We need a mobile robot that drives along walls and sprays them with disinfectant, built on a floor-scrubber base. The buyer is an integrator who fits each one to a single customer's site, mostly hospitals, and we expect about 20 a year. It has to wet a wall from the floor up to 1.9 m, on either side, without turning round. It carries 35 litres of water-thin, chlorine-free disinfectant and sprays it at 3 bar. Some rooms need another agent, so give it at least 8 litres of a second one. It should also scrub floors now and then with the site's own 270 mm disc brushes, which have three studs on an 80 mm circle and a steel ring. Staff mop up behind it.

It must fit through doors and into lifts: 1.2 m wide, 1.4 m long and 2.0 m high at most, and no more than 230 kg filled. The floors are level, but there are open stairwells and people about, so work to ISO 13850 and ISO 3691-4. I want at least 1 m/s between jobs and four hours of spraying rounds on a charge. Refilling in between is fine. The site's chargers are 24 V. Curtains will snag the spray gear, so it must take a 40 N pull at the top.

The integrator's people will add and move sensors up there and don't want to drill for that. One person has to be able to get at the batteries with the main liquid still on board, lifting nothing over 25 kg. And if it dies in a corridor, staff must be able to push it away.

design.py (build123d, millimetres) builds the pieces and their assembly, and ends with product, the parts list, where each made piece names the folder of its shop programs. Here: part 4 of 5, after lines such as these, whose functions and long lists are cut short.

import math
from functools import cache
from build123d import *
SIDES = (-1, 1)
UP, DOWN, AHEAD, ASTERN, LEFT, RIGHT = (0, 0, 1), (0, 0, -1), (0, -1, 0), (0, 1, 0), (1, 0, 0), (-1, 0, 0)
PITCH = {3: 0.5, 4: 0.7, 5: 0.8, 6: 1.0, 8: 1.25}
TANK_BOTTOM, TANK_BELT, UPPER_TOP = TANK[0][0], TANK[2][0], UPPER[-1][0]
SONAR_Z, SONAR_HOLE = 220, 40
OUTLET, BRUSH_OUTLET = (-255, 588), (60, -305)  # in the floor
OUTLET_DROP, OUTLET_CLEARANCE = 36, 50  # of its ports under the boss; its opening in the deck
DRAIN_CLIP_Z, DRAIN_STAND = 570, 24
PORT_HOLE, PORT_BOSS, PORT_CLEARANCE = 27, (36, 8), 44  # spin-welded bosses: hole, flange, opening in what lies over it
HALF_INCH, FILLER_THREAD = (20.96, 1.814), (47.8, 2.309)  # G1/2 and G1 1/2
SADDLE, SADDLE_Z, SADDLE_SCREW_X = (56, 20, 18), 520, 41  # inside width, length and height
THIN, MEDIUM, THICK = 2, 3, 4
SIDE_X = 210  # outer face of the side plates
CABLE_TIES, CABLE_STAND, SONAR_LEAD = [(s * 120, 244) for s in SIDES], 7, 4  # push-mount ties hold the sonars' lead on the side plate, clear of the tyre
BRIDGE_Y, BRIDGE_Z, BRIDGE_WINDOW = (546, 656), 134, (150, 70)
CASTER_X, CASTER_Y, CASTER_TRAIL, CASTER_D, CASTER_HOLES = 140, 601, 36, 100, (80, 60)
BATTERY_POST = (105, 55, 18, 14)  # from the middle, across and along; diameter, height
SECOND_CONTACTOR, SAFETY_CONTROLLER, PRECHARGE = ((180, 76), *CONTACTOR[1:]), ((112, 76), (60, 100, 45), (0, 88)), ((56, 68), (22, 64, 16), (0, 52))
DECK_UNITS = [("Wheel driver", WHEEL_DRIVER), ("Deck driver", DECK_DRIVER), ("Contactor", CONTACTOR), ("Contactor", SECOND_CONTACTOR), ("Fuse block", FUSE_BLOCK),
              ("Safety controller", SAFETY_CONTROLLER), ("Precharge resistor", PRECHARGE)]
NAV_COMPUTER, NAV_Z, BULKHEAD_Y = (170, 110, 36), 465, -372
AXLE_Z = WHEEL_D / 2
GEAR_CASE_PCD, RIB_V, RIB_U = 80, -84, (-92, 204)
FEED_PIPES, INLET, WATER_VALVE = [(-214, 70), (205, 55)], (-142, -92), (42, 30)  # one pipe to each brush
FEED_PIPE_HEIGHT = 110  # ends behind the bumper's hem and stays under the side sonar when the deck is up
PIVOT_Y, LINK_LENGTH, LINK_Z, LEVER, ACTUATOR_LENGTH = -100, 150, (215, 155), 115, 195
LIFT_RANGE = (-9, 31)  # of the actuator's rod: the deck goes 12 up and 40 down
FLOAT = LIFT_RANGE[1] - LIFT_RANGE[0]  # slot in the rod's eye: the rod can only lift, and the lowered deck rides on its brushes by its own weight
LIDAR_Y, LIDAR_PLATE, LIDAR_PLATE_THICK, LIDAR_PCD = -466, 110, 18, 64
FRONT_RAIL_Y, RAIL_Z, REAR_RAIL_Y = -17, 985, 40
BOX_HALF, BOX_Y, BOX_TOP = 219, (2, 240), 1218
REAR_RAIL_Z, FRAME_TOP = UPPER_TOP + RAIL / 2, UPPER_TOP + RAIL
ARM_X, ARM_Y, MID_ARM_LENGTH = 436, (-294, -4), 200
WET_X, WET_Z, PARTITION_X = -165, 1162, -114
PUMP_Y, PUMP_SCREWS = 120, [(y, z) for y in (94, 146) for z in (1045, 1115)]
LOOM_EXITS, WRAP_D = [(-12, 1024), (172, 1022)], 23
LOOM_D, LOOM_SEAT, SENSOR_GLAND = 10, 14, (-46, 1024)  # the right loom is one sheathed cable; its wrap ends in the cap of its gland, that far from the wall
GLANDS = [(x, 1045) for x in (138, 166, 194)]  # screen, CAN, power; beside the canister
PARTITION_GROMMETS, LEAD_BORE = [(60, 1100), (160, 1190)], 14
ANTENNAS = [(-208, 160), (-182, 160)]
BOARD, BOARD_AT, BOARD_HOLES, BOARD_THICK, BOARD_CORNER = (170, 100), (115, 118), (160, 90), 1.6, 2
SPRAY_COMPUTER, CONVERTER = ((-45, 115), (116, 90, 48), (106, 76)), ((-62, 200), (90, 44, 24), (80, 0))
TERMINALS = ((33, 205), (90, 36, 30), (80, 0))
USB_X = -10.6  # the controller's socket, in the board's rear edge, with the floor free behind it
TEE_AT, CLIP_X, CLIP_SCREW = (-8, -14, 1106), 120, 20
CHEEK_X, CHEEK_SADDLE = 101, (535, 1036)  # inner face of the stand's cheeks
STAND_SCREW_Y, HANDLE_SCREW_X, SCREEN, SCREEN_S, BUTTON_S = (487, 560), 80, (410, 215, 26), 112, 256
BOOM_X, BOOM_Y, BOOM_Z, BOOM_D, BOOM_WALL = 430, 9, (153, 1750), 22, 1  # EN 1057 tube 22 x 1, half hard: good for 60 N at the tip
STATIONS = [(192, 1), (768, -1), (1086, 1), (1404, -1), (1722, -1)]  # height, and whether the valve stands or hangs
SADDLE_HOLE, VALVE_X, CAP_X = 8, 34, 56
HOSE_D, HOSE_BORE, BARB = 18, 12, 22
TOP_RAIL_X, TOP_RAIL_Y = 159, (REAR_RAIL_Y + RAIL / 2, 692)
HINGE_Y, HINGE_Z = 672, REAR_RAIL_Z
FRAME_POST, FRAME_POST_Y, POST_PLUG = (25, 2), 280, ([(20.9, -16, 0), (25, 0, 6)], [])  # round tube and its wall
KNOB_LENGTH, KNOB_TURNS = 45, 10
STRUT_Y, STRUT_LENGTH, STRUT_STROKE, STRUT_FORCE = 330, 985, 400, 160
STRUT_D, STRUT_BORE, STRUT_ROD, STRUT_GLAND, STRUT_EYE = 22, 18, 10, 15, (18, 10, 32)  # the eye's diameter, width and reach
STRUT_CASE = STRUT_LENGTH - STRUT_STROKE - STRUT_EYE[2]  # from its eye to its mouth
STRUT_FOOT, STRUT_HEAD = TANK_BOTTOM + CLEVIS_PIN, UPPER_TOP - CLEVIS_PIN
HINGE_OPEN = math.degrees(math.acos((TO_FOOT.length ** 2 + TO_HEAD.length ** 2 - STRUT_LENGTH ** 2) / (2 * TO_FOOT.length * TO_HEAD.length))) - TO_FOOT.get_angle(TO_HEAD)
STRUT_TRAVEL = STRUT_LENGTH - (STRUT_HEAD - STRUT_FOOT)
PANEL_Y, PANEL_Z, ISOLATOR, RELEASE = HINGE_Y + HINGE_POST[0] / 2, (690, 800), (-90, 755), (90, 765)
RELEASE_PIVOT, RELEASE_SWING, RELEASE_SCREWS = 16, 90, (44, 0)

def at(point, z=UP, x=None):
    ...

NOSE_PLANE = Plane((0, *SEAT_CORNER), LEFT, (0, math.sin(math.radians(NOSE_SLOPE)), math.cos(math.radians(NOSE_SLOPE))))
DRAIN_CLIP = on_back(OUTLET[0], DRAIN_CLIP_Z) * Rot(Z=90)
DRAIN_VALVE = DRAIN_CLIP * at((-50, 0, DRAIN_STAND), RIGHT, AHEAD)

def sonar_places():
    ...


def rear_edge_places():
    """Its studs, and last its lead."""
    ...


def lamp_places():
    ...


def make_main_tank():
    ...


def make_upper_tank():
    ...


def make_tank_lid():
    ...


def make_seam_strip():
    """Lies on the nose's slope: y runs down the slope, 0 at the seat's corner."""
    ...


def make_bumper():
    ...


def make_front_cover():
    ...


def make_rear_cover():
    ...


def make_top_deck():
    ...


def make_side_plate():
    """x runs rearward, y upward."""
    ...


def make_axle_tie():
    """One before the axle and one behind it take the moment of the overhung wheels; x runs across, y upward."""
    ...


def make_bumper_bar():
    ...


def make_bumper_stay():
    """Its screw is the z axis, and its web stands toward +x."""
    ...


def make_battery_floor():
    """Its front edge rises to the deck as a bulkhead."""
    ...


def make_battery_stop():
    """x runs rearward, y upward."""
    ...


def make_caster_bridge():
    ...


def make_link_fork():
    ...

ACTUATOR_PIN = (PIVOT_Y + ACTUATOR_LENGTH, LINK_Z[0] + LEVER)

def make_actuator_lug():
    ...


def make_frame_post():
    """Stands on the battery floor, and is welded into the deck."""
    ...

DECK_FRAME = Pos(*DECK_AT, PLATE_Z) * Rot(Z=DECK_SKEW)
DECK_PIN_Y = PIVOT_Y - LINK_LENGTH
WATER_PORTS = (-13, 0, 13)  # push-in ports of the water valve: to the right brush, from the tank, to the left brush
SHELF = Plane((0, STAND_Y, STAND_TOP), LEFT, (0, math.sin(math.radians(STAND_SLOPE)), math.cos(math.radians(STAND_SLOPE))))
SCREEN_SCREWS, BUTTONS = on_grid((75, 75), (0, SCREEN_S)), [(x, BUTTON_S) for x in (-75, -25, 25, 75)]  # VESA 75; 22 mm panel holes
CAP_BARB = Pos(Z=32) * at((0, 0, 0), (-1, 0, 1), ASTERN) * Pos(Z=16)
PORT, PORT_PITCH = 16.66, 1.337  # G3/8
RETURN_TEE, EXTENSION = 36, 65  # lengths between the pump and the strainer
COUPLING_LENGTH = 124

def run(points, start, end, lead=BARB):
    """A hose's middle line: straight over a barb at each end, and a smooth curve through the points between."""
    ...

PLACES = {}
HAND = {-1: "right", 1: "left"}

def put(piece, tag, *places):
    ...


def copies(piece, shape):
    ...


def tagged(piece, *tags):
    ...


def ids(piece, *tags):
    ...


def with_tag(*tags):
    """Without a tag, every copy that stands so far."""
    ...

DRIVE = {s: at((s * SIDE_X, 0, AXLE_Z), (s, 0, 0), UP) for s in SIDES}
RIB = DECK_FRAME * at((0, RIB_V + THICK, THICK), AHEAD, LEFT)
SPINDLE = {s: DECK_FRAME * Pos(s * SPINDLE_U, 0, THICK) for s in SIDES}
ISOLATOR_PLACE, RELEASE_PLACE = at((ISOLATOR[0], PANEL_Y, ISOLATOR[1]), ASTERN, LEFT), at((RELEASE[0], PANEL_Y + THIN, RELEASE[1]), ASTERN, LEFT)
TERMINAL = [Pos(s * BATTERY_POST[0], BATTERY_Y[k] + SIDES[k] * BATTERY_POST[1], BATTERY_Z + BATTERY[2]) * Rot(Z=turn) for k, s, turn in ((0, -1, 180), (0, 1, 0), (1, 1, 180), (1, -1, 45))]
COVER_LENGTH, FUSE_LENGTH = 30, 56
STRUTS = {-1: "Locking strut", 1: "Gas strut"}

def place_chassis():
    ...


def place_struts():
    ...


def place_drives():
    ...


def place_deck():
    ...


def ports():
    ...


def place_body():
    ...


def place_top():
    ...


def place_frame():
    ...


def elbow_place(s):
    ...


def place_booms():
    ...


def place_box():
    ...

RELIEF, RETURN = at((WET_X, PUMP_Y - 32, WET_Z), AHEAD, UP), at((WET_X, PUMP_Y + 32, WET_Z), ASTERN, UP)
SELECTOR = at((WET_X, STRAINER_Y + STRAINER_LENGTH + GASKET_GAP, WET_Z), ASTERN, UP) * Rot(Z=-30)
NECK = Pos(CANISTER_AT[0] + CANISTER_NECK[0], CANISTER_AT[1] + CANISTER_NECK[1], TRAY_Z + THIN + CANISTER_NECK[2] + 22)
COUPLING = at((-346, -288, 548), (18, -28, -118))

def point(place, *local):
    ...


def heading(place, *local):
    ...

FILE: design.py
# Each hose: its points from barb to barb, the way it leaves, the way it arrives, and how far it runs straight at first
HOSES = {
    "Canister hose": ([point(NECK * CAP_BARB, 0, 0, 0), (-109, 396, 1359), (-170, 408, 1364), (-232, 412, 1345), (-290, 412, 1307), (-329, 408, 1256), (-336, 398, 1185),
                       (-308, 380, 1132), (-258, 360, 1117), point(SELECTOR, 0, -17, 20)], heading(CAP_BARB, 0, 0, 1), heading(SELECTOR, 0, 1, 0)),
    "Loop hose": ([point(RELIEF, 0, 0, 38), (-175, -55, 1143), (-186, -90, 1100), (-174, -120, 1058), (-135, -142, 1032), (-86, -150, 1025), (-36, -146, 1038),
                   (-6, -122, 1068), (-4, -85, 1097), point(Pos(*TEE_AT), 0, -11, 0)], AHEAD, ASTERN, 56),
    "Right upper hose": ([point(Pos(*TEE_AT), -11, 0, 0), (-186, -32, 1082), (-230, -70, 1023), (-283, -140, 935), (-318, -200, 850), (-334, -228, 760), (-346, -258, 640),
                          point(COUPLING, 0, 0, 20)], RIGHT, heading(COUPLING, 0, 0, 1), 116),
    "Right lower hose": ([point(COUPLING, 0, 0, COUPLING_LENGTH - 20), (-317, -328, 318), (-316, -343, 205), (-325, -345, 125), (-340, -320, 80), (-355, -268, 96),
                          (-362, -190, 133), (-370, -105, 148), point(elbow_place(-1), 32, 0, 0)], heading(COUPLING, 0, 0, 1), heading(elbow_place(-1), -1, 0, 0)),
    "Left hose": ([point(Pos(*TEE_AT), 11, 0, 0), (180, -26, 1084), (219, -57, 1012), (256, -72, 935), (294, -86, 860), (335, -105, 720), (355, -135, 500), (366, -165, 300),
                   (364, -200, 170), (356, -190, 90), (356, -135, 74), (370, -78, 120), point(elbow_place(1), 32, 0, 0)], LEFT, heading(elbow_place(1), -1, 0, 0), 132),
    # Stowed, its valve stands over the highest level
    "Drain hose": ([(OUTLET[0], OUTLET[1] + 16, TANK_BOTTOM - PORT_BOSS[1] - OUTLET_DROP), *[(OUTLET[0], y, z) for y, z in ((662, 231), (678, 275), (673, 420))],
                    point(DRAIN_CLIP, 30, 0, DRAIN_STAND), point(DRAIN_CLIP, 0, 0, DRAIN_STAND), point(DRAIN_VALVE, 0, 0, 0)], ASTERN, heading(DRAIN_VALVE, 0, 0, 1)),
}
LOOM = [(LOOM_EXITS[0][0], BOX_Y[0] - LOOM_SEAT, LOOM_EXITS[0][1]), (-24, -68, 1015), (-37, -100, 975), (-52, -128, 934), (-104, -166, 908), (-180, -192, 889), (-256, -180, 877), (-298, -124, 888), (-342, -50, 952)]
LOOM_END = (-17, 22, 30)


def put_hose(name):
    points, start, end, *_ = HOSES[name]
    put(name, "hoses", Pos())
    for root, way, bare in ((points[0], Vector(start), name != "Right lower hose"), (points[-1], -Vector(end), name != "Right upper hose")):
        if bare:
            way = way.normalized()
            put("Hose clamp", name, at(Vector(root) + way * 13, way, ASTERN if abs(way.Z) > 0.9 else UP))


def place_hoses():
    for name in HOSES:
        if name not in PLACES:
            put_hose(name)
    put("Coupling", "hoses", COUPLING)
    put("Spiral wrap", "hoses", Pos())


def cable(d, finish, *stops, body="frame"):
    """A smooth run through points; a stop is (x, y, z), or (body, (x, y, z)) where it changes to another body."""
    stops = [stop if isinstance(stop[0], str) else (body, stop) for stop in stops]
    points = [Vector(p) for _, p in stops]
    legs = [(b - a).normalized() for a, b in zip(points, points[1:])]
    ways = [(before + after).normalized() for before, after in zip(legs[:1] + legs, legs + legs[-1:])]
    return {"d": d, "finish": finish, "through": [[on, list(p), list(way)] for (on, p), way in zip(stops, ways)]}


def valve_cable(s, k, *stops):
    z, way = STATIONS[k]
    plug = Vector(s * (BOOM_X + VALVE_X), BOOM_Y - 19, z + way * 102)
    return cable(5, "light grey plastic", tuple(plug), tuple(plug + Vector(0, -18, 0)), *stops, body="top")


# ======== Order of assembly
def fit(piece, *tags, way=UP, travel=60):
    """Steps that bring copies in along one way, taken in each copy's own frame."""
    steps = {}
    for name, place in tagged(piece, *tags):
        steps.setdefault(tuple(round(v, 4) + 0 for v in heading(place, *way)), []).append(name)
    return [{"put": names, "from": list(way), "travel": travel} for way, names in steps.items()]


def bring(names, way, travel):
    return [{"put": [names] if isinstance(names, str) else names, "from": list(way), "travel": travel}]


def first(name):
    return [{"put": [name] if isinstance(name, str) else name}]


def group(name, steps, way, travel):
    return [{"group": name, "steps": steps}, *bring(f"@{name}", way, travel)]


def laid(names, how):
    return [{"put": [name], "in_place": how} for name in names]


def hose(name):
    return laid([f"{name}-1"], "threaded") + [{"put": [clamp], "along": f"{name}-1"} for clamp in ids("Hose clamp", name)]


def drive_steps(s):
    hand, wheel, out, back = HAND[s], f"{HAND[s]} wheel", (s, 0, 0), (-s, 0, 0)
    inner, keys = ids("Bearing inner ring", wheel), ids("Key 6x25", wheel)
    shaft = (first(ids("Wheel shaft", wheel)) + bring([inner[0], *ids("Bearing outer ring", f"{hand} inboard")], back, 60)
             + bring([inner[1], *ids("Bearing outer ring", f"{hand} outboard")], out, 80) + bring(keys[0], UP, 30))
    cap = first(ids("Bearing cap", hand)) + bring(ids("Shaft seal", hand), out, 20)
    drive = (first(ids("Axle housing", hand)) + group(f"{hand} shaft", shaft, out, 100) + bring(ids("Seal sleeve", wheel), out, 70) + group(f"{hand} cap", cap, out, 70)
             + fit("Screw M4x16", hand) + bring(gearmotor(s), back, 60) + fit("Set screw M5x6", wheel, travel=40) + fit("Screw M6x25", hand, travel=100))
    return (group(f"{hand} drive", drive, out, 320) + fit("Screw M8x25", hand, travel=120) + bring(keys[1], UP, 30)
            + bring(ids("Wheel hub", wheel), out, 60) + fit("Hub washer", wheel) + fit("Lock washer M8", wheel) + fit("Bolt M8x20", wheel)
            + bring(ids("Rim", wheel) + ids("Tyre", wheel), out, 100) + fit("Bolt M8x16", wheel))


def gearmotor(s):
    hand = HAND[s]
    return [*[ids(piece, hand)[0] for piece in ("Reducer case", "Motor stator", "Motor brake", "Motor encoder")], *ids("Reducer carrier", f"{hand} wheel"), *ids("Motor rotor", f"{hand} rotor")]


def link_steps(body, cheek):
    return (first(ids(cheek, body)[0]) + bring(ids("Link sleeve", body), RIGHT, 80) + bring(ids(cheek, body)[1], LEFT, 40) + fit("Link bush", body, travel=20))


def pin_fitting(pin, tag):
    return fit(pin, tag, way=DOWN, travel=100) + fit("E-clip", tag, way=RIGHT, travel=20)


def strut_parts(s):
    return [f"{STRUTS[s]} {part}-1" for part in ("rod", "case")]


def base_steps():
    chassis = first("Top deck-1") + [step for nut in ("Clinch nut M4", "Clinch nut M6") for step in fit(nut, "deck nuts", travel=20)]
    for hand, plate in zip(HAND.values(), ids("Side plate")):
        chassis += group(f"{hand} side", first(plate) + fit("Weld nut M8", hand, travel=20), DOWN, 30)
    chassis += (bring(ids("Link fork"), DOWN, 150) + bring("Caster bridge-1", DOWN, 150) + bring(ids("Axle tie"), DOWN, 100)
               + group("floor", first("Battery floor-1") + bring(ids("Battery stop"), UP, 60), DOWN, 220)
               + bring(ids("Actuator lug") + ["Lidar hood-1"], UP, 120))
    chassis += (bring(ids("Frame post"), UP, 220) + fit("Post plug", travel=30) + bring(ids("Hinge post"), UP, 40) + fit("Hinge sleeve", travel=50)
                + group("panel", first("Rear panel-1") + fit("Clinch nut M6", "panel", travel=20), ASTERN, 30))
    chassis += bring("Bumper bar-1", DOWN, 30)
    for hand in HAND.values():
        chassis += group(f"{hand} stay", first(ids("Bumper stay", hand)) + fit("Clinch nut M6", f"{hand} stay", travel=20), UP, 30)
    deck = first("Deck plate-1") + fit("Skirt stud", way=DOWN, travel=30) + bring(ids("Deck hanger") + ["Deck rib-1"], UP, 60)
    for k, s in enumerate(SIDES, 1):
        deck += bring([f"Brush gear case-{k}", f"Brush motor-{k}", f"Brush spindle-{k}"], UP, 200)
    deck += fit("Button screw M6x12", "deck") + fit("Brush hub", way=DOWN) + fit("Magnet", way=DOWN, travel=20) + fit("Brush washer") + fit("Lock washer M6") + fit("Button screw M6x16", "right brush", "left brush")
    deck += fit("Feed pipe", travel=180) + fit("Screw M4x6", travel=8) + fit("Inlet elbow") + fit("Bolt M6x40") + fit("Lock nut M6", "deck") + fit("Water valve") + fit("Thin nut M12", travel=20)
    steps = chassis + group("crank", link_steps("crank", "Crank cheek"), DOWN, 320) + group("link", link_steps("link", "Link cheek"), DOWN, 150) + pin_fitting("Link pin", "chassis pins")
    actuator = first(["Actuator case-1", "Actuator rod-1"]) + fit("Eye bush", travel=30) + fit("Float bush", travel=20)
    steps += fit("Deck grommet 34", travel=20) + fit("Deck grommet 26", travel=20) + group("actuator", actuator, UP, 80) + pin_fitting("Actuator pin", "crank") + pin_fitting("Actuator pin", "lug pin")
    steps += bring("Front safety edge-1", AHEAD, 180) + fit("Cliff sensor", travel=20) + fit("Screw M4x10", "cliff", travel=30) + fit("Cable tie", travel=20)
    steps += fit("Front post", travel=100) + fit("Rear post") + fit("Washer M6", "posts") + fit("Button screw M6x12", "posts")
    for k in (1, 2):
        steps += bring([f"Caster plate-{k}", f"Caster fork-{k}", f"Caster wheel-{k}"], DOWN, 100)
    steps += fit("Bolt M8x20", "casters", travel=22) + fit("Lock nut M8", "casters") + drive_steps(-1) + drive_steps(1)
    steps += bring("Battery mat-1", UP, 60) + fit("Battery pad", "right stop", "left stop", "floor", way=DOWN, travel=20) + bring("Battery-1", UP, 300) + bring("Battery-2", UP, 300)
    for hand in HAND.values():
        steps += group(f"{hand} strap", first(ids("Battery strap", hand)) + fit("Battery pad", hand, way=DOWN, travel=20), UP, 100)
    steps += fit("Screw M6x12", "straps") + fit("Terminal cover") + fit("Terminal fuse")
    steps += bring([name for piece in dict(DECK_UNITS) for name in ids(piece)], UP, 150) + fit("Screw M4x10", "units", travel=100)
    bumper = first("Bumper-1") + fit("Sonar grommet") + fit("Sonar") + fit("Lamp grommet") + fit("Marker lamp") + fit("Buffer")
    bumper += fit("Rear safety edge", travel=30) + fit("Washer M6", "rear edge", travel=30) + fit("Lock nut M6", "rear edge", travel=30)
    bracket = first("Computer bracket-1") + fit("Clinch nut M4", "bracket", travel=20) + fit("Navigation computer") + fit("Screw M4x8", "bracket")
    lidar = first("Lidar plate-1") + bring(["Lidar base-1", "Lidar window-1", "Lidar cap-1"], UP, 20) + fit("Screw M4x20")
    steps += [{"group": "bumper", "steps": bumper}, {"put": ["@bumper"], "path": [[0, 0, 330], [0, 75, 0], [0, 0, 700]]}]
    steps += group("lidar", lidar, UP, 150) + fit("Screw M6x20", travel=120) + group("bracket", bracket, UP, 80) + fit("Button screw M6x12", "bracket")
    steps += fit("Bumper spacer") + fit("Wide washer M6", "bumper") + fit("Button screw M6x16", "bumper")
    steps += fit("Isolator", way=DOWN) + fit("Button ring nut", "panel") + bring(["Release base-1", "Release lever-1"], ASTERN, 40) + fit("Screw M6x12", "panel")
    main = (first("Main tank-1") + fit("Insert M6", "main tank", travel=30) + fit("Insert M8", travel=30) + fit("Port boss", travel=20) + fit("Filler boss", travel=20) + fit("Tank vent") + fit("Brush outlet")
            + [{"put": ["Rear cover-1"], "path": [[0, 20, 0], [0, 0, -240]]}] + fit("Wide washer M6", "rear cover") + fit("Button screw M6x16", "rear cover"))
    steps += group("main tank", main, UP, 800) + fit("Spacer ring M8") + fit("Wide washer M8") + fit("Bolt M8x20", "main tank")
    steps += fit("Tank outlet", travel=30) + fit("Level switch", travel=70) + fit("Filler neck") + fit("Filler cap")
    steps += fit("Drain clip") + fit("Button screw M6x12", "drain") + hose("Drain hose") + fit("Tank valve", travel=30)
    steps += fit("Cable saddle", "tank saddle") + fit("Button screw M6x12", "tank saddle") + group("deck", deck, DOWN, 220)
    for pin, z in zip(ids("Link pin", "deck"), LINK_Z):
        steps += [{"put": [pin], "path": [[92, 0, 0], [0, 0, 150 - z], [0, -400, 0]]}]
    steps += fit("E-clip", "deck", way=RIGHT, travel=20)
    return steps + fit("Cover spacer", travel=30) + bring("Front cover-1", AHEAD, 480) + fit("Washer M6", "front cover") + fit("Button screw M6x12", "front cover")


def top_steps():
    upper = (first("Upper tank-1") + fit("Insert M6", "upper tank", travel=30) + bring("Tank lid-1", UP, 140) + fit("Washer M6", "tank lid") + fit("Button screw M6x12", "tank lid")
             + bring("Seam strip-1", -NOSE_PLANE.z_dir, 40))
    rails = first("Rear rail-1") + bring(ids("Slot nut", "right end"), RIGHT, 340) + bring(ids("Slot nut", "left end"), LEFT, 340) + fit("Rail cap", "rear rail", travel=20)
    for rail in (f"{hand} top rail" for hand in HAND.values()):
        rails += group(rail, first(ids("Top rail", rail)) + bring(ids("Slot nut", rail), AHEAD, 540) + fit("Rail cap", rail, travel=20), ASTERN, 30)
    rails += fit("Screw M8x35", "top rails") + fit("Tank hanger", way=RIGHT, travel=20) + fit("Washer M6", "hangers", travel=30) + fit("Screw M6x12", "hangers", travel=30)
    upper += group("rails", rails, UP, 30) + fit("Spacer ring M6", "hangers") + fit("Wide washer M6", "hangers") + fit("Button screw M6x16", "hangers")
    steps = []
    for s, hand in HAND.items():
        strut = first(strut_parts(s))
        for end in (f"{hand} foot", f"{hand} head"):
            strut += fit("Strut clevis", end, way=DOWN) + pin_fitting("Actuator pin", end)
        steps += group(f"{hand} strut", strut, UP, 720)
    steps += fit("Screw M6x12", "strut feet", travel=30) + fit("Post cap", travel=20)
    steps += fit("Link bush", "right post", "left post", travel=20) + group("upper tank", upper, UP, 340) + pin_fitting("Hinge pin", "hinge") + fit("Screw M6x30")
    steps += group("top plate", first("Top plate-1") + fit("Clinch nut M6", "top plate", travel=20), UP, 30)
    return steps + fit("Washer M6", "top plate") + fit("Screw M6x12", "top plate") + fit("Star knob")


def spray_steps():
    wrap = first("Box wrap-1") + fit("Clinch nut M4", "box", travel=20) + fit("Clinch nut M6", "box", travel=20)
    box = wrap + group("box floor", first("Box floor-1") + fit("Standoff", way=DOWN, travel=20), DOWN, 60) + bring("Box partition-1", ASTERN, 260)
    for piece, tag, way in (("Box back-1", "back", ASTERN), ("Lid ledge-1", "ledge", UP)):
        box += group(tag, first(piece) + fit("Clinch nut M4", tag, travel=20), way, 20)
    box += laid(ids("Corner seal"), "poured") + fit("Loom grommet", travel=20) + fit("Grommet", travel=20) + fit("Lead grommet", travel=20) + fit("Drain grommet", travel=20)
    for gland, inward in (("Gland", -40), ("Loom gland", 40), ("Sensor gland", 40)):
        box += fit(gland, travel=20) + [{"put": ids(f"{gland} nut"), "path": [[0, inward, 0], [0, 0, 240]]}]
    steps = group("box", box, UP, 120) + fit("Washer M6", "box", travel=300) + fit("Screw M6x12", "box", travel=300)
    steps += bring(["Valve board-1", "Spray computer-1", "Converter-1", "Terminal block-1"], UP, 300) + fit("Screw M3x8", travel=300)
    pump = first("Pump-1") + fit("Relief valve", travel=30) + fit("Pressure sensor", travel=20) + fit("Return tee", travel=30)
    steps += [{"group": "pump", "steps": pump}, {"put": ["@pump"], "path": [[0, 0, 220]]}] + fit("Screw M4x8", "pump", travel=30)
    steps += fit("Port extension", travel=90) + fit("Strainer", travel=30) + group("selector", first("Selector valve-1") + fit("Port gasket", way=DOWN, travel=20), ASTERN, 60)
    frame = first("Front rail-1") + bring(ids("Slot nut", "front rail"), LEFT, 900)
    for name, piece, way in (("right arm", "Side arm-1", AHEAD), ("left arm", "Side arm-2", AHEAD), ("middle arm", "Middle arm-1", AHEAD)):
        frame += group(name, first(piece) + bring(ids("Slot nut", name), way, 320), UP, 60)
    frame += fit("Screw M8x35", "arms") + bring(ids("Corner bracket"), UP, 60) + fit("Screw M6x12", "brackets on rail", "brackets on arms", "box brackets", travel=14)
    frame += fit("Junction box") + fit("Screw M6x12", "junctions") + fit("Sensor shoe") + fit("Wall sensor") + fit("Washer M6", "shoes") + fit("Button screw M6x20")
    steps += group("frame", frame, AHEAD, 100) + fit("Screw M6x12", "box front", travel=30)
    steps += bring(ids("Tie block"), UP, 60) + fit("Washer M6", "ties") + fit("Screw M6x35") + fit("Screw M6x65", travel=80)
    for s in SIDES:
        hand = HAND[s]
        boom = first(ids("Boom", hand)) + fit("Boom plug", hand, travel=20) + fit("Boom elbow", hand, way=DOWN, travel=30)
        boom += bring(ids("Boom clamp", hand), UP, 850) + fit("Nozzle body", hand, way=LEFT, travel=30) + fit("Nozzle clamp", hand, way=RIGHT, travel=30) + fit("Screw M4x16", f"{hand} nozzles", travel=30)
        boom += fit("Nozzle valve", hand, travel=20) + fit("Valve clip", hand, way=AHEAD, travel=40) + fit("Nozzle cap", hand, travel=20) + (fit("Green nozzle cap", travel=20) if s < 0 else [])
        steps += group(f"{hand} boom", boom, (s, 0, 0), 200)
    steps += fit("Screw M6x40") + laid(ids("Tape"), "wound")
    console = first("Console stand-1")
    for s, hand in HAND.items():
        console += group(f"{hand} cheek", first(ids("Stand cheek", hand)) + fit("Clinch nut M6", f"{hand} cheek", travel=20), (s, 0, 0), 90)
    steps += group("console", console + fit("Cable saddle", "cheek saddles") + fit("Button screw M6x12", "cheek saddles"), UP, 400) + fit("Screw M6x12", "console foot")
    steps += group("handle", first("Handle rail-1") + bring(ids("Slot nut", "handle"), LEFT, 400), LEFT, 400) + fit("Screw M6x12", "handle") + fit("Rail cap", "handle", travel=20)
    steps += fit("Screen") + [{"put": ids("Button screw M4x10", "console"), "path": [list(SHELF.z_dir * -30), list(SHELF.y_dir * 260)]}]
    steps += fit("Stop button") + fit("Reset button") + fit("Key switch") + fit("Charge socket") + fit("Button ring nut", "console")
    steps += fit("Canister tray", travel=400) + fit("Button screw M6x12", "canister", travel=400)
    steps += bring(ids("Hose clip"), AHEAD, 40) + fit("Button screw M4x10", "clips")
    steps += hose("Left hose") + bring("Tee-1", RIGHT, 40) + hose("Right lower hose") + bring("Coupling-1", heading(COUPLING, 0, 0, -1), 60)
    steps += hose("Right upper hose") + hose("Loop hose") + laid(["Spiral wrap-1"], "wound")
    lid = first("Box lid-1") + fit("Lid gasket", way=DOWN, travel=30) + fit("Antenna") + fit("Nut M6")
    steps += group("box lid", lid, UP, 120) + fit("Sealing washer") + fit("Button screw M4x10", "box lid", travel=30)
    return steps + fit("Canister", travel=400) + fit("Canister cap", travel=380) + fit("Cap coupling", travel=30) + hose("Canister hose")


# ======== The list of pieces
STEEL, SHAFT_STEEL, STAINLESS, RUBBER = "mild steel S235", "steel C45", "stainless steel 303", "rubber EPDM"
ALLOY, SHEET_ALLOY, PROFILE = "aluminium 6061-T6", "aluminium 5052-H32", "aluminium 6063-T6"
GREY, BLACK = "#505356 plastic", "#232326 paint"
GEARMOTOR = "planetary gearbox 32:1 with brushless motor 24 V 200 W, spring-applied brake 0.8 N m with cable release and 1024-line encoder"
WHEEL, CASTER = "solid-tyred drive wheel 230 x 75", "swivel castor 100 mm, 150 kg, plate holes 80 x 60"
ACTUATOR = "self-locking linear actuator 24 V 30 W, 500 N, 40 mm stroke, with limit switches and slotted rod eye"
BRUSH_DRIVE = "brush gear motor 24 V 200 W, 200 rpm"
LIDAR, FILLER_SET = "spinning lidar 24 V 16 W", "filler elbow on a G1 1/2 union nut with flat seal, with bayonet cap"
NOZZLE_BODY = "two-piece nozzle body for 22 mm pipe, with spigot and O-ring"
NOZZLE_VALVE = "nozzle solenoid valve 24 V 6 W, normally closed, with plug"
CANISTER_CAP = "vented canister cap with dip tube and swivelling dry-break coupling, with 45 degree 12 mm barb"
BRAKE_RELEASE = "over-centre latching lever for two Bowden cables, with two interlock contacts 24 V 3 A"
GAS_STRUT = f"end-damped gas strut {STRUT_ROD}/{STRUT_D}, {STRUT_FORCE} N, stroke {STRUT_STROKE}, {STRUT_LENGTH} between eyes"
LOCKING_STRUT = f"self-locking {GAS_STRUT}, with sprung locking tube"


def made(folder, material, finish):
    return {"folder": folder, "material": material, "finish": finish}


def bought(name, finish, material, grams, **more):
    return {"bought": name, "finish": finish, "material": material, "grams": grams, **more}


def thread(d, start, end, male=False, pitch=None):
    return {"male": male, "d": d, "pitch": pitch or PITCH[d], "from": list(start), "to": list(end)}


def port_threads(length):
    """A G3/8 stud at one end, and a socket at the other."""
    return [thread(PORT, (0, 0, 0), (0, 0, -10), True, PORT_PITCH), thread(PORT, (0, 0, length), (0, 0, length - 13), pitch=PORT_PITCH)]


PORT_STUD = [thread(HALF_INCH[0], (0, 0, 0), (0, 0, -12), True, HALF_INCH[1])]


def each(names, other, how):
    return [[name, other, how] for name in names]


def pairs(names, others, how):
    return [[name, other, how] for name, other in zip(names, others)]


def hinge(name, on, moves, point, axis, **more):
    return {"name": name, "type": "hinge", "on": on, "moves": moves, "at": list(point), "axis": list(axis), **more}

def all_joins():
    sides = ids("Side plate")
    # MIG fillet welds on chassis, deck and links; TIG corner welds on the box
    joins = each(sides + ids("Link fork") + ids("Actuator lug") + ids("Bumper stay") + ["Lidar hood-1"], "Top deck-1", "weld") + each(sides, "Battery floor-1", "weld") + each(sides, "Caster bridge-1", "weld")
    joins += each(ids("Battery stop"), "Battery floor-1", "weld") + each(ids("Battery pad", "floor"), "Battery floor-1", "glue")
    joins += each(sides, "Bumper bar-1", "weld") + [["Front safety edge-1", "Bumper bar-1", "clamp"], ["Drain clip-1", "Drain hose-1", "clamp"]]
    joins += [[side, tie, "weld"] for side in sides for tie in ids("Axle tie")] + each(["Battery floor-1", *ids("Frame post"), *ids("Hinge post")], "Top deck-1", "weld")
    joins += each(ids("Frame post"), "Battery floor-1", "weld") + pairs(ids("Post plug") + ids("Hinge sleeve"), ids("Frame post") + ids("Hinge post"), "weld") + each(ids("Hinge post"), "Rear panel-1", "weld")
    joins += each(ids("Stand cheek"), "Console stand-1", "weld") + each(ids("Corner seal"), "Box wrap-1", "glue") + [["Lid gasket-1", "Box lid-1", "glue"]]
    joins += each(ids("Deck hanger") + ["Deck rib-1"], "Deck plate-1", "weld") + each(["Box floor-1", "Box back-1", "Box partition-1", "Lid ledge-1"], "Box wrap-1", "weld")
    joins += [["Box back-1", "Box floor-1", "weld"], ["Box partition-1", "Box floor-1", "weld"], ["Box partition-1", "Box back-1", "weld"]]
    for body, cheek in (("crank", "Crank cheek"), ("link", "Link cheek")):
        sleeves = ids("Link sleeve", body)
        joins += [[c, sleeve, "weld"] for c in ids(cheek, body) for sleeve in sleeves] + pairs(ids("Link bush", body), [sleeves[k // 2] for k in range(4)], "press")
    for s in SIDES:
        hand, wheel = HAND[s], f"{HAND[s]} wheel"
        boom = ids("Boom", hand)[0]
        joins += each(ids("Bearing inner ring", wheel), ids("Wheel shaft", wheel)[0], "press") + pairs(ids("Shaft seal", hand), ids("Bearing cap", hand), "press")
        joins += each(ids("Magnet", f"{hand} brush"), ids("Brush hub")[s > 0], "glue") + each(ids("Clinch nut M6", f"{hand} cheek"), ids("Stand cheek", hand)[0], "press")
        joins += each(ids("Link bush", f"{hand} post"), ids("Hinge sleeve")[s > 0], "press") + pairs(ids("Rail cap", f"{hand} top rail"), ids("Top rail", f"{hand} top rail"), "press")
        joins += each(ids("Boom plug", hand) + ids("Boom elbow", hand), boom, "solder") + each(ids("Nozzle body", hand) + ids("Nozzle clamp", hand) + ids("Boom clamp", hand), boom, "clamp")
        joins += each(ids("Weld nut M8", hand), sides[s > 0], "weld") + pairs(ids("Clinch nut M6", f"{hand} stay"), ids("Bumper stay", hand), "press")
        joins += each(ids("Cable tie", hand), sides[s > 0], "snap")
        joins += each(ids("Battery pad", hand), ids("Battery strap", hand)[0], "glue") + each(ids("Battery pad", f"{hand} stop"), ids("Battery stop")[s > 0], "glue")
    # Screws in metal go in with medium threadlocker, which is not listed
    joins += [[name, "Boom-1" if place.position.X < 0 else "Boom-2", "glue"] for name, place in tagged("Tape")]
    joins += each(ids("Sonar grommet") + ids("Lamp grommet"), "Bumper-1", "snap") + each(ids("Buffer"), "Bumper-1", "press")
    joins += each(ids("Deck grommet 34") + ids("Deck grommet 26") + ids("Clinch nut M4", "deck nuts") + ids("Clinch nut M6", "deck nuts"), "Top deck-1", "press")
    joins += each(ids("Clinch nut M4", "bracket"), "Computer bracket-1", "press") + each(ids("Rail cap", "handle"), "Handle rail-1", "press")
    joins += pairs(ids("Sonar") + ids("Marker lamp"), ids("Sonar grommet") + ids("Lamp grommet"), "press") + [["Eye bush-1", "Actuator case-1", "press"], ["Skirt stud-1", "Deck plate-1", "press"]]
    joins += pairs(ids("Terminal cover") + ids("Terminal fuse"), ["Battery-1", "Battery-1", "Battery-2", "Battery-2"], "press") + [["Battery mat-1", "Battery floor-1", "glue"]]
    # The bosses are spin-welded, and the inserts pressed in hot
    joins += each(ids("Port boss") + ids("Filler boss"), "Main tank-1", "weld")
    joins += each(ids("Insert M6", "main tank") + ids("Insert M8"), "Main tank-1", "press") + each(ids("Insert M6", "upper tank"), "Upper tank-1", "press")
    joins += each(ids("Clinch nut M4", "box") + ids("Clinch nut M6", "box") + ids("Grommet"), "Box wrap-1", "press") + each(ids("Clinch nut M4", "ledge"), "Lid ledge-1", "press")
    joins += each(with_tag("back"), "Box back-1", "press") + each(ids("Lead grommet"), "Box partition-1", "press")
    joins += each(ids("Clinch nut M6", "panel"), "Rear panel-1", "press") + each(ids("Clinch nut M6", "top plate"), "Top plate-1", "press")
    joins += each(ids("Standoff") + ids("Drain grommet"), "Box floor-1", "press") + each(ids("Rail cap", "rear rail"), "Rear rail-1", "press") + pairs(ids("Post cap"), ids("Hinge post"), "press")
    joins += [["Canister-1", "Canister tray-1", "rests"], ["Seam strip-1", "Tank lid-1", "glue"], ["Spiral wrap-1", "Loom gland-1", "press"]]
    ends = {"Canister hose": ("Cap coupling-1", "Selector valve-1"), "Loop hose": ("Relief valve-1", "Tee-1"), "Drain hose": ("Tank outlet-1", "Tank valve-1"),
            "Right upper hose": ("Tee-1", "Coupling-1"), "Right lower hose": ("Coupling-1", "Boom elbow-1"), "Left hose": ("Tee-1", "Boom elbow-2")}
    for name, fittings in ends.items():
        joins += each(fittings, f"{name}-1", "press") + each(ids("Hose clamp", name), f"{name}-1", "clamp")
    return joins


def all_joints():
    joints = []
    for s in SIDES:
        hand = HAND[s]
        joints += [hinge(f"{hand} wheel", "frame", f"{hand} wheel", DRIVE[s].position, LEFT), hinge(f"{hand} rotor", "frame", f"{hand} rotor", DRIVE[s].position, LEFT),
                   hinge(f"{hand} caster swivel", "frame", f"{hand} caster fork", (s * CASTER_X, CASTER_Y, BRIDGE_Z - 13), UP),
                   hinge(f"{hand} caster wheel", f"{hand} caster fork", f"{hand} caster wheel", (s * CASTER_X, CASTER_Y + CASTER_TRAIL, CASTER_D / 2), LEFT)]
    joints += [hinge("actuator eye", "frame", "actuator", (0, *ACTUATOR_PIN), LEFT),
               {"name": "deck lift", "type": "slide", "on": "actuator", "moves": "actuator rod", "at": [0, PIVOT_Y, ACTUATOR_PIN[1]], "axis": list(AHEAD), "range": list(LIFT_RANGE),
                "after": {"deck float": 0}},  # the deck hangs on the end of the slot
               {"name": "deck float", "type": "slide", "on": "actuator rod", "moves": "rod eye", "at": [0, PIVOT_Y, ACTUATOR_PIN[1]], "axis": list(ASTERN), "range": [0, FLOAT],
                "after": {"deck lift": LIFT_RANGE[1]}, "holds_by": "load"},
               hinge("crank", "frame", "crank", (0, PIVOT_Y, LINK_Z[0]), LEFT), hinge("link", "frame", "link", (0, PIVOT_Y, LINK_Z[1]), LEFT),
               hinge("deck pivot", "crank", "deck", (0, DECK_PIN_Y, LINK_Z[0]), LEFT)]
    # For service the canister is uncoupled and lifted out, both knobs are undone, and the top is tipped back by its side arms.
    # Shut, it weighs 138 N m on its hinge and the struts lift 135; open, it weighs 52 and they lift 72.
    undone = {f"{hand} knob": 360 * KNOB_TURNS for hand in HAND.values()}
    joints += [{"name": knob, "type": "screw", "on": "frame", "moves": knob, "at": [s * TOP_RAIL_X, FRAME_POST_Y, UPPER_TOP], "axis": list(UP), "pitch": PITCH[8], "range": [0, turned_by], "comes_out": True}
               for s, (knob, turned_by) in zip(SIDES, undone.items())]
    joints += [hinge("top", "frame", "top", (0, HINGE_Y, HINGE_Z), RIGHT, range=[0, HINGE_OPEN], after=undone, holds_by=strut_parts(-1)),
               hinge("brake release", "frame", "release lever", point(RELEASE_PLACE, 0, 0, RELEASE_PIVOT), LEFT, range=[0, RELEASE_SWING], holds_by=["Release base-1", "Release lever-1"])]
    for s, hand in HAND.items():
        foot = [s * TOP_RAIL_X, STRUT_Y, STRUT_FOOT]
        joints += [hinge(f"{hand} strut foot", "frame", f"{hand} strut rod", foot, LEFT),
                   {"name": f"{hand} strut", "type": "slide", "on": f"{hand} strut rod", "moves": f"{hand} strut case", "at": [*foot[:2], STRUT_HEAD - STRUT_CASE], "axis": list(UP),
                    "range": [0, STRUT_TRAVEL], "after": undone, "holds_by": strut_parts(s)}]
    return joints + [hinge(f"{HAND[s]} brush", "deck", f"{HAND[s]} brush", SPINDLE[s].position, UP) for s in SIDES]


def all_stops():
    stops = [("top", 0, "Top rail-1", "Post plug-1"), ("top", HINGE_OPEN, *strut_parts(-1)), *[("deck float", end, "Float bush-1", "Actuator rod-1") for end in (0, FLOAT)],
             *[("brake release", end, "Release lever-1", "Release base-1") for end in (0, RELEASE_SWING)]]
    for k, (s, hand) in enumerate(HAND.items(), 1):
        stops += [(f"{hand} strut", 0, f"Top rail-{k}", f"Post plug-{k}"), (f"{hand} strut", STRUT_TRAVEL, *strut_parts(s))]
    return [{"joint": joint, "at": end, "between": between} for joint, end, *between in stops]


def all_drives():
    # Wheels: 0.64 N m x 32 x 0.94 rated, the peak limited by the driver to 25 N m; 3000 rpm / 32.
    # The drives can brake with 435 N and the spring brakes with 445 N; lifting the casters takes 760 N dry, and 620 N with 35 litres run forward in the tank.
    # Brushes: 200 W at 200 rpm each, 16 N m together. Their discs are taken off for spraying; fitted, they bear the deck's own 11 kg.
    drives = [{"joint": "deck lift", "by": ["Actuator case-1", "Actuator rod-1"], "rated": 500, "peak": 600, "speed": 10, "brake": True}]
    for k, s in enumerate(SIDES, 1):
        drives += [{"joint": f"{HAND[s]} wheel", "by": [f"Motor stator-{k}", f"Motor rotor-{k}"], "rated": 19, "peak": 25, "speed": 560, "brake": True},
                   {"joint": f"{HAND[s]} brush", "by": [f"Brush gear case-{k}", f"Brush spindle-{k}"], "rated": 8, "peak": 18, "speed": 1200}]
    return drives


# Supply rails
#   24 V battery, two 12 V 75 Ah in series; 100 A main fuse on the plus post, then the isolator on the rear panel, then the fuse block; 16 mm2 leads
#     the charging socket has a 20 A fuse, and its interlock breaks the safety controller's supply
#   24 V switched, 100 A, through two contactors in series; they close once the precharge resistor has filled the drivers' capacitors
#     wheel driver, 2 x 30 A peak: each wheel motor by its 4 mm2 phase cable, each encoder (5 V) by its signal cable
#     deck driver, 50 A fuse: both brush motors (10 A, 25 A peak), the lift actuator (1.3 A) and the water valve (0.2 A), each by its own cable
#     valve board, 10 A fuse, by the mast cable and the terminal block: pump (2 A) and ten nozzle valves (0.25 A each), by two looms and two junction boxes
#   24 V safety, 7.5 A fuse, behind the key switch: the safety controller
#     inputs: the stop button's two channels, each pulsed and in series with a contact of the brake release; the reset button, in the same cable;
#       both contactors' mirror contacts, in their coil cables; a safety edge and two floor sensors at each end, on cores of their own in one front and one rear cable
#     outputs: each contactor's coil (0.4 A), both channels of the wheel driver's safe torque off, each brake (0.5 A) by its own cable, the precharge resistor (1.6 A)
#   24 V computers, 10 A fuse, behind the key switch only
#     navigation computer, which feeds and reads the lidar, fourteen sonars and two lamps in two chains, and the two level switches in one
#     converter in the box, by the mast cable's third core and the terminal block
#   12 V, 5 A, from the converter: spray computer with its radio; it feeds and reads the screen, the wall sensor and the pressure sensor, each by its own cable
#   5 V, 0.5 A, from the regulator on the valve board, through a diode that keeps the 5 V of the USB lead out of the dead rail: its controller,
#     which reads the switched rail and clears all its outputs when that falls
# CAN runs in its own cable from the navigation computer to the deck driver, the wheel driver, the safety controller and up the back to the spray computer.
# The stop button, an edge or a missing floor takes the torque off, applies the brakes and drops both contactors; the computers stay on, and end the job.
# Power returns only at the reset button, with both mirror contacts closed, and nothing moves before a new start (ISO 13850, ISO 3691-4).
# The floor sensors lead the wheels by 450 and the casters by 70: the robot stops in 360 from full speed, and in 50 from the 0.3 m/s at which its tail may move.
# Each lead ends in a keyed plug; the plugs are left off
def all_cables():
    red, black, grey, pale = "red rubber", "black rubber", "grey rubber", "light grey plastic"
    boot = lambda k, out: point(TERMINAL[k], 0, (FUSE_LENGTH if k == 3 else COVER_LENGTH) + out, BATTERY_POST[3] + 2)
    on_top = lambda *points: [("top", p) for p in points]
    safety = lambda k: [(SAFETY_CONTROLLER[0][0] + 4 * SIDES[k % 2], SAFETY_CONTROLLER[0][1] - 27 + 9 * (k // 2), TANK_BOTTOM + SAFETY_CONTROLLER[1][2] + z) for z in (22, 0)]
    # Battery leads, drivers and actuator
    cables = [
        cable(9, black, boot(0, 0), boot(0, 20), (-104, 70, 322), (-104, 22, 334), (-104, 0, 294)),
        cable(9, red, boot(1, 0), boot(1, 30), boot(2, 30), boot(2, 0)),
        cable(9, red, (-144, 0, 294), (-148, -4, 335), (-166, -36, 378), (-177, -66, 366), (-178, -70, 338)),
        cable(9, red, (-178, -98, 338), (-170, -96, 380), (-80, -70, 428), (80, 10, 446), (168, 52, 392), (180, 58, 338)),
        cable(9, red, (180, 72, 338), (184, 66, 384), (176, 10, 412), (130, -52, 392), (112, -73, 340), (110, -75, 292)),
        cable(9, black, (-96, 0, 294), (-86, -4, 345), (-40, -20, 420), (60, -40, 412), (126, -70, 340), (130, -75, 292)),
        cable(8, red, (180, 84, 338), (170, 82, 396), (80, 62, 450), (-70, 26, 440), (-132, 3, 360), (-137, 0, 294)),
        cable(10, black, (-108, 0, 294), (-106, -4, 345), (-102, -54, 392), (-101, -108, 345), (-100, -115, 286)),
        cable(5, grey, (-66, -115, 286), (-60, -116, 330), (-30, -124, 385), (50, -110, 380), (82, -78, 325), (84, -75, 292)),
        cable(5, black, (-74, -115, 286), (-72, -106, 335), (-62, -50, 385), (-52, 10, 385), ("actuator", (-40, 48, 370)), ("actuator", (-20, 60, 366))),
    ]
    # The safety controller's supply, contactors, safe torque off, precharge and CAN
    cables += [
        cable(6, red, (-92, 4, 294), (-84, 10, 345), (-36, 40, 404), (50, 66, 396), *safety(8)),
        cable(5, grey, (-178, -84, 338), (-172, -80, 392), (-100, -30, 416), (30, 36, 416), (90, 60, 372), *safety(4)),
        cable(5, grey, (180, 95, 338), (174, 95, 364), (140, 94, 366), *safety(11)),
        cable(5, grey, (140, -75, 292), (140, -68, 335), (132, -10, 372), (120, 46, 364), *safety(5)),
        cable(4, red, (56, 76, 276), (58, 76, 315), (82, 76, 344), *safety(6)),
        cable(4, red, (56, 60, 276), (58, 54, 312), (84, -10, 352), (112, -62, 336), (119, -75, 292)),
        cable(5, grey, (172, -75, 292), (168, -66, 340), (146, 0, 384), (124, 56, 372), *safety(7)),
    ]
    # The floor sensors and the safety edge of each end, in a chain
    cables += [
        cable(4, black, (-150, -440, 183), (-146, -422, 184), (-118, -406, 198), (0, -428, 204), (112, -406, 198), (140, -422, 184), (144, -440, 183)),
        cable(4, black, (156, -440, 183), (158, -420, 184), (176, -366, 196), (204, -326, 196), (236, -328, 194), (254, -352, 191)),
        cable(5, black, (260, -352, 191), (256, -326, 194), (228, -308, 202), (200, -294, 208), (198, -256, 238), (200, -195, 250), (196, -80, 246), (166, -16, 234), (153, -1, 250), (152, 0, 280), (132, 26, 335), *safety(1)),
        cable(4, black, (-306, 630, 251), (-280, 628, 247), (-240, 624, 240), (-208, 620, 232), (-120, 606, 244), (0, 590, 248), (150, 600, 240), (208, 612, 232), (270, 624, 246), (306, 628, 251)),
        cable(4, black, *[point(rear_edge_places()[-1], 0, 0, z) for z in (0, -16)], (272, 656, 228), (306, 640, 251)),
        cable(5, black, (316, 612, 251), (308, 590, 248), (250, 562, 232), (208, 548, 226), (180, 490, 230), (178, 300, 230), (174, 140, 227), (154, 36, 230), (147, 7, 250), (147, 7, 280), (134, 34, 343), *safety(3)),
    ]
    # Phases, encoder and brake of each wheel drive
    for s, hole_x, plug_x in ((-1, -45, 92), (1, 50, 150)):
        over = [(-20, -30, 296), (40, -42, 302)] if s < 0 else []
        cables += [cable(9, black, (s * 70, 0, AXLE_Z + 39.5), (s * 66, 0, 190), (hole_x + s * 6, 3, 240), (hole_x + s * 6, 1, 276), *over, (plug_x - 14, -50, 325), (plug_x, -73, 312), (plug_x, -75, 292)),
                   cable(6, grey, (s * 19, 0, AXLE_Z + 29), (s * 22, 2, 180), (hole_x - s * 7, 9, 240), (hole_x - s * 7, 9, 272), *[(x, y + 14, z - 6) for x, y, z in over], (plug_x - 10, -40, 335), (plug_x + 12, -72, 318), (plug_x + 12, -75, 292)),
                   cable(4, black, point(DRIVE[s], 0, 40, -170), point(DRIVE[s], 6, 52, -170), point(DRIVE[s], 36, 52, -170), (s * 42, -s * 28, 205), (hole_x, -6, 244), (hole_x, -7, 270), *[(x, y - 12, z - 4) for x, y, z in over], (80 - s * 8, 4 + s * 16, 336), *safety(s + 1))]
    # Brush motors, water valve, navigation computer and lidar
    down = [(-90, -112, 312), (-104, -80, 322), (-110, -56, 290), (-110, -54, 245)]
    shifted = lambda stops, dx, dy: [(x + dx, y + dy, z) for x, y, z in stops]
    cables += [
        cable(7, black, (-92, -115, 286), *shifted(down, -8, 0), (-122, -100, 200), (-126, -170, 190), ("deck", (-130, -205, 205)), ("deck", point(SPINDLE[-1], 68, 30, 130))),
        cable(7, black, (-84, -115, 286), *shifted(down, 8, 0), (-70, -56, 205), (40, -56, 195), (84, -90, 192), ("deck", (104, -160, 202)), ("deck", point(SPINDLE[1], 35, 15, 130))),
        cable(4, black, (-68, -115, 286), *shifted(down, 0, -9), (-90, -120, 205), (-72, -220, 180), ("deck", (-62, -290, 130)), ("deck", (-30, -303, 108)), ("deck", point(DECK_FRAME, WATER_VALVE[0], RIB_V + 14, THICK + WATER_VALVE[1]))),
        cable(8, black, (-112, 0, 294), (-112, -6, 320), (-110, -34, 318), (-110, -44, 280), (-110, -46, 244), (-90, -120, 243), (-62, -250, 246), (-20, -350, 240), (-5, -384, 256), (-5, -388, 330), (-5, -390, NAV_Z - 55)),
        cable(5, grey, (-106, -115, 286), *down, (-100, -124, 240), (-72, -252, 240), (-24, -356, 232), (3, -388, 256), (0, -394, 330), (-14, -390, NAV_Z - 55)),
        cable(6, grey, (0, LIDAR_Y + 40, 292), (0, -404, 292), (5, -388, 312), (8, -390, 360), (10, -390, NAV_Z - 55)),
    ]
    # One chain of sonars and lamp along each side
    sonars = sorted(sonar_places() + lamp_places(), key=lambda p: math.atan2(p.position.X, 100 - p.position.Y))
    backs = [point(p, 0, 0, -25) for p in sonars]
    for s, chain in ((-1, backs[len(backs) // 2 - 1::-1]), (1, backs[len(backs) // 2:])):
        cables += [cable(SONAR_LEAD, black, (s * 22, -390, NAV_Z - 55), (s * 14, -386, 330), (s * 6, -379, 258), (s * 20, -410, 225), (s * 66, -465, SONAR_Z), chain[0])]
        tied = [(s * (SIDE_X + CABLE_STAND), y + along, z) for y, z in CABLE_TIES for along in (-10, 0, 10)]
        for a, b in zip(chain, chain[1:]):
            between = [(s * 290, -205, 230), (s * 276, -182, 238), (s * 236, -162, 244), *tied, (s * 255, 330, 244), (s * 315, 440, 228)] if b[1] - a[1] > 400 else [tuple((Vector(a) + Vector(b)) * 0.5 + Vector(-s * 10, 6, -8))]
            if abs(a[0] - b[0]) > 200:
                between = [(s * 296, 646, 234), (s * 255, 633, 246), (s * 208, 630, 230), (s * 130, 646, 232)]
            cables += [cable(SONAR_LEAD, black, a, *between, b)]

    # Along the well's right side, down through the deck, up through it again behind the tank, and through the saddle; each lane is an offset from the middle
    def well(x, z):
        return [(-196 + x, 110, 300 + z), (-196 + x, 280, 290 + z), (-194 + x, 430, 296 + z)]

    def under(x, y):
        return [(-170 + x, 516 + y, 280), (-170 + x, 520 + y, 248), (-150 + x, 545 + y, 208 + y), (-80 + x, 610 + y, 196 + y)]

    def up_the_back(side, x, y, lane, layer):
        return [(side * 26 + x - 6, 652 + y, 212), (side * 26 + x, 664 + y, 248), (side * 26 + x, 664 + y, 280), (lane, 660 + layer, 400), (lane, 650 + layer, SADDLE_Z - 30), (lane, 651 + layer, SADDLE_Z + 30)]

    def hinge_bow(lane):
        """Passes close by the hinge's axis, where opening the top changes no length."""
        return [(lane, 668, 660), (lane, 670, 830), (lane, 672, 930)]

    stud = lambda s, out=0: point(ISOLATOR_PLACE, s * 12, 36 + out, -13)
    saddle = lambda s, z: [(s * (CHEEK_X + 12), CHEEK_SADDLE[0] + y, CHEEK_SADDLE[1] + z) for y in (30, -30)]
    gland = lambda k: [(GLANDS[k][0], BOX_Y[1] + y, GLANDS[k][1]) for y in (45, 20, -8, -24)]
    to_console = [(*safety(10)[::-1], (60, 88, 392), (-110, 56, 398), (-196, 64, 352)), ((-148, 0, 294), (-152, 10, 330), (-176, 56, 335)), ((-124, 0, 294), (-130, 12, 335), (-166, 62, 345))]
    console_lanes = [((-16, 8), (-9, 7), (-11, -4, -1, 3)), ((-9, 8), (-2, 11), (-10, 4, -1, 11)), ((-1, 10), (6, 10), (-4, 9, 6.5, 10))]
    shelf, board = FRAME_TOP + 8, FRAME_TOP + 22
    computer, converter, terminals = (shelf + unit[1][2] for unit in (SPRAY_COMPUTER, CONVERTER, TERMINALS))
    switches = [point(place, 0, 0, out) for place in ports()[:2] for out in (18, 30)]
    cables += [
        cable(9, red, boot(3, 0), (-156, 502, 286), *under(7, -7)[1:], *up_the_back(-1, -3, -10, -22.5, 3.5), (-40, 664, 620), (-74, 674, 676), stud(1, 20), stud(1)),
        cable(9, red, (-130, 0, 294), (-136, 14, 330), (-170, 70, 322), *well(4, -12), *under(-8, -5), *up_the_back(-1, -9, -1, -22.5, 12), (-56, 672, 610), (-96, 674, 670), stud(-1, 20), stud(-1)),
        cable(10, black, (-118, 0, 294), (-124, 16, 338), (-160, 76, 334), *well(10, 0), *under(9, 2), *up_the_back(1, 2, -10, 16.5, 4.5), *hinge_bow(26),
              *on_top((60, 666, 976), (106, 642, 1002), *saddle(1, -12), (160, 400, 1034), *gland(2), (170, 196, 1050), (90, 200, 1050), (54, 205, terminals))),
        cable(5, grey, *safety(12)[::-1], (60, 98, 384), (-120, 70, 385), *well(-8, -2), *under(-1, 1), *up_the_back(1, 2, 0, 16.5, 13), *hinge_bow(38),
              *on_top((68, 668, 990), (110, 646, 1018), *saddle(1, 2), (146, 400, 1046), *gland(1), (140, 180, 1062), (20, 130, 1070), (-12, 116, 1052), (-14, 115, computer))),
        *[cable(d, grey, *start, *well(*lanes[0]), *under(*lanes[1]), *up_the_back(1, *lanes[2]), *hinge_bow(x / 9 + 5), *on_top((x * 0.5, 660, 990), point(SHELF.location, x, y, -75), point(SHELF.location, x, y, -40)))
          for d, start, lanes, (x, y) in zip((5, 5, 7), to_console, console_lanes, BUTTONS[:1] + BUTTONS[2:])],
        cable(4, grey, *[point(SHELF.location, x, BUTTON_S - 6, z) for x, z in ((BUTTONS[0][0], -40), (BUTTONS[0][0] + 8, -66), (BUTTONS[1][0] - 8, -66), (BUTTONS[1][0], -40))], body="top"),
        cable(4, black, *switches[2:], (-134, 690, 366), *switches[1::-1]),
        cable(4, black, *switches[:2], (-90, 688, 312), (-44, 682, 298), (-30, 676, 268), (-30, 675, 242), (0, 620, 232), (150, 540, 228), (186, 420, 224), (184, 140, 222), (150, 40, 236),
              (104, -100, 248), (60, -190, 250), (26, -280, 251), (16, -352, 244), (4, -378, 256), (-8, -384, 330), (-30, -390, NAV_Z - 55)),
        # The release lever's contacts, in series with the stop button's, and its Bowden cables to the brakes
        cable(4, grey, point(RELEASE_PLACE, 0, -14, 10), (84, 698, 815), (40, 682, 880), (18, 678, 935), *on_top((-24, 668, 995), *[point(SHELF.location, BUTTONS[0][0], BUTTON_S + 6, z) for z in (-75, -40)])),
        *[cable(5, black, point(RELEASE_PLACE, s * 14, 56, 8), (RELEASE[0] + s * 14 - 4, 695, 670), (48 + s * 6, 678, 590), *up_the_back(1, 11, s * 3, 24.5, 8 + s * 4)[:0:-1], (30 + s * 12, 640, 206 + s * 4),
                (s * 130, 570, 186), (s * 186, 440, 190), (s * 186, 220, 196), (s * 166, 130, 206), (s * 96, 48, 222), (s * 50, 10, 206), point(DRIVE[s], 60, 0, -169), point(DRIVE[s], 39.5, 0, -169)) for s in SIDES],
        # The suction tube from the tank's outlet to the selector
        cable(12, pale, point(ports()[3], 30, 0, OUTLET_DROP), (-195, 590, 216), (-110, 626, 218), *up_the_back(-1, 6, 3, -11, 6), *hinge_bow(-16),
              *on_top((-56, 668, 980), (-108, 644, 1008), *saddle(-1, 0), (-122, 440, 1040), (-122, 374, 1066), point(SELECTOR, -60, 0, 20), point(SELECTOR, -35, 0, 20))),
    ]
    # The screen, the inside of the box, and out to the junction boxes
    in_top = lambda d, finish, *stops: cable(d, finish, *stops, body="top")
    dry_side = lambda k, dy, dz: [(PARTITION_X + x, PARTITION_GROMMETS[k][0] + dy, PARTITION_GROMMETS[k][1] + dz) for x in (-20, -6, 8, 22)]
    wrap = run(LOOM, AHEAD, LOOM_END)
    through_front = lambda x, z, *ys: [(x, BOX_Y[0] + y, z) for y in ys]
    from_screen = lambda s: [point(SHELF.location, -SCREEN[0] / 2 - out, s, 12) for out in (0, 20)]
    cables += [
        in_top(14, black, *from_screen(204), (-268, 622, 1124), (-282, 584, 1067), (-269, 556, 1020), (-238, 510, 995), (-186, 462, 994), (-120, 451, 996), (-70, 451, 996), (90, 451, 996)),
        in_top(5, pale, *from_screen(184), (-250, 606, 1130), (-262, 588, 1096), (-258, 574, 1060), (-233, 560, 1033), (-188, 552, 1040), (-146, 490, 1024), (-120, 452, 1002)),
        in_top(7, black, (90, 451, 996), (112, 449, 998), (134, 416, 1016), *gland(0), (112, 186, 1072), (10, 136, 1082), (-22, 117, 1056), (-24, 115, computer)),
        in_top(6, red, (42, 205, terminals), (54, 198, 1036), (130, 170, 1030), (150, 159, board)),
        in_top(5, red, (16, 205, terminals), (8, 204, 1034), (-32, 201, 1030), (-42, 200, converter)),
        in_top(5, red, (-60, 200, converter), (-60, 190, 1042), (-60, 135, 1060), (-60, 115, computer)),
        in_top(4, grey, (-40, 115, computer), (-30, 112, 1066), (60, 140, 1062), (128, 190, 1024), (122, 222, 996), *[(BOARD_AT[0] + USB_X, BOARD_AT[1] + BOARD[1] / 2 + y, shelf + 8) for y in (40, 0)]),
        in_top(6, black, (WET_X, PUMP_Y, WET_Z - 138), (WET_X, 112, 1002), (-168, 66, 1012), (-156, 56, 1070), *dry_side(0, 0, -3), (-20, 70, 1098), (120, 100, 1066), (166, 84, 1032), (172, 78, board)),
        in_top(4, grey, (WET_X, 69, WET_Z - 66), (-162, 68, 1080), (-144, 64, 1090), *dry_side(0, 0, 4), (-80, 80, 1090), (-71, 110, 1056), (-70, 115, computer)),
        *[in_top(3, black, (x, y, BOX_TOP - 10), (x + 4, y - 2 * k, 1198), (-156, y - 4 * k + 2, 1194), *dry_side(1, 2 - 4 * k, 0), (-68 + 6 * k, 140, 1140), (-50 + 6 * k, 115, computer)) for k, (x, y) in enumerate(ANTENNAS)],
        in_top(LOOM_D, black, (71, 78, board), (66, 76, 1028), (34, 64, 1048), (-4, 44, 1032), *through_front(*LOOM_EXITS[0], 18, 8), *[tuple(wrap @ (k / 20)) for k in range(21)], (-346, -45, RAIL_Z - 13)),
        in_top(4, black, (-ARM_X, -209, 1028), (-424, -186, 1024), (-408, -140, 1006), (-410, -122, 972), (-415, -122, 942), (-395, -118, 907), (-352, -100, 888), (-310, -90, 886), (-246, -116, 897), (-180, -152, 897),
               (-112, -140, 910), (-66, -96, 946), (-52, -62, 1004), *through_front(*SENSOR_GLAND, -36, -22, 8, 20), (-42, 56, 1046), (-34, 94, 1060), (-32, 115, computer)),
        in_top(HOSE_D, black, (131, 78, board), (138, 74, 1026), (164, 46, 1032), (LOOM_EXITS[1][0], 14, 1022), (LOOM_EXITS[1][0], -2, 1022), (182, -20, 1020), (210, -24, 1016), (262, -19, 1012), (304, -4, 1016), (304, 11.5, 998),
               (256, 11.5, 950), (276, 14, 900), (322, 12, 894), (350, 11.5, 930), (336, 11.5, 985), (338, 4, 1012), (360, FRONT_RAIL_Y, 1010)),
    ]
    # One lead from each nozzle valve to its junction box
    near, far = (-372, -44, RAIL_Z + 13), (394, -22, RAIL_Z + 35)
    cables += [
        valve_cable(-1, 4, (-458, -30, 1570), (-444, -24, 1470), (-432, -22, 1380), (-424, -18, 1284), (-425, -58, 1183), (-420, -100, 1080), (-390, -62, 1025), near),
        valve_cable(-1, 3, (-446, -30, 1280), (-426, -36, 1230), (-420, -56, 1160), (-405, -70, 1080), (-376, -52, 1025), shifted([near], 6, 0)[0]),
        valve_cable(-1, 2, (-460, -157, 1163), (-460, -340, 1128), (-458, -440, 1088), (-450, -400, 1058), (-420, -260, 1056), (-376, -90, 1040), shifted([near], 14, 0)[0]),
        valve_cable(-1, 1, (-456, -80, 688), (-432, -132, 738), (-414, -132, 825), (-398, -120, 915), (-376, -52, 955), (-374, -44, RAIL_Z - 13)),
        valve_cable(-1, 0, (-456, -160, 294), (-445, -268, 332), (-430, -285, 402), (-415, -168, 540), (-410, -123, 778), (-406, -106, 920), (-382, -56, 958), (-380, -42, RAIL_Z - 13)),
        valve_cable(1, 4, (456, -34, 1570), (445, -38, 1480), (445, -38, 1265), (420, -39, 1116), (400, -26, 1050), far),
        valve_cable(1, 3, (446, -34, 1262), (400, -18, 1161), (376, -8, 1085), (378, -14, 1040), shifted([far], -16, 4)[0]),
        valve_cable(1, 2, (440, -40, 1196), (404, -26, 1150), (398, -20, 1085), (404, -16, 1045), shifted([far], 10, 4)[0]),
        valve_cable(1, 1, (468, -62, 625), (485, -145, 588), (490, -190, 668), (468, -96, 816), (468, -40, 950), (462, -26, 1010), (436, -22, 1022), (416, -20, 1012)),
        valve_cable(1, 0, (470, -110, 317), (485, -198, 375), (490, -225, 510), (472, -136, 716), (474, -50, 940), (468, -16, 1012), (438, -12, 1020), (416, -13, 1012)),
    ]
    # Tubes of 8 mm: the relief valve's return to the pump's inlet, and the brush water from the tank through its valve to both feed pipes
    to_right, inlet, to_left = (RIB * at((WATER_VALVE[0] + x, WATER_VALVE[1] + 28, THICK + 10), ASTERN) for x in WATER_PORTS)
    right_pipe, left_pipe = (DECK_FRAME * Pos(*p, THICK + FEED_PIPE_HEIGHT) for p in FEED_PIPES)
    on_deck = lambda *points: [("deck", p) for p in points]
    return cables + [
        in_top(8, pale, point(RELIEF, 0, 18, 19), (-200, 74, WET_Z), (-209, 100, WET_Z), (-210, 136, WET_Z), (-204, 156, WET_Z), point(RETURN, 0, -22, RETURN_TEE / 3)),
        cable(8, pale, point(ports()[4], 0, 0, 18), (62, -308, 214), (82, -336, 196), (56, -358, 186), *on_deck(point(inlet, 4, 0, 30), point(inlet, 0, 0, 0))),
        cable(8, pale, *on_deck(point(to_right, 0, 0, 0), point(to_right, 0, 0, 8), (-10, -326, 164), (-36, -330, 176), (-170, -318, 176), (-223, -282, 198), (-248, -240, 223), (-264, -221, 213),
                                point(right_pipe, 0, 0, 6), point(right_pipe, 0, 0, 0))),
        cable(8, pale, *on_deck(point(to_left, 0, 0, 0), point(to_left, 0, 0, 8), (33, -311, 164), (52, -288, 176), (90, -230, 198), (120, -172, 223), (136, -152, 213), point(left_pipe, 0, 0, 6), point(left_pipe, 0, 0, 0))),
    ]


if __name__ == "__main__":
    for place_part in (place_chassis, place_struts, place_drives, place_deck, place_body):
        place_part()
    base = with_tag()
    for place_part in (place_top, place_frame, place_booms, place_box, place_hoses):
        place_part()
    assembly = Compound(children=[
        *copies("Main tank", make_main_tank()),  # Main tank
        *copies("Upper tank", make_upper_tank()),  # Upper tank
        *copies("Tank lid", make_tank_lid()),  # Tank lid
        *copies("Seam strip", make_seam_strip()),  # Seam strip
        *copies("Bumper", make_bumper()),  # Bumper
        *copies("Front cover", make_front_cover()),  # Front cover
        *copies("Rear cover", make_rear_cover()),  # Rear cover
        *copies("Top deck", make_top_deck()),  # Top deck
        *copies("Side plate", make_side_plate()),  # Side plate
        *copies("Axle tie", make_axle_tie()),  # Axle tie
        *copies("Bumper bar", make_bumper_bar()),  # Bumper bar
        *copies("Bumper stay", make_bumper_stay()),  # Bumper stay
        *copies("Battery stop", make_battery_stop()),  # Battery stop
        *copies("Battery floor", make_battery_floor()),  # Battery floor
        *copies("Caster bridge", make_caster_bridge()),  # Caster bridge
        *copies("Link fork", make_link_fork()),  # Link fork
        *copies("Actuator lug", make_actuator_lug()),  # Actuator lug
        *copies("Frame post", make_frame_post()),  # Frame post
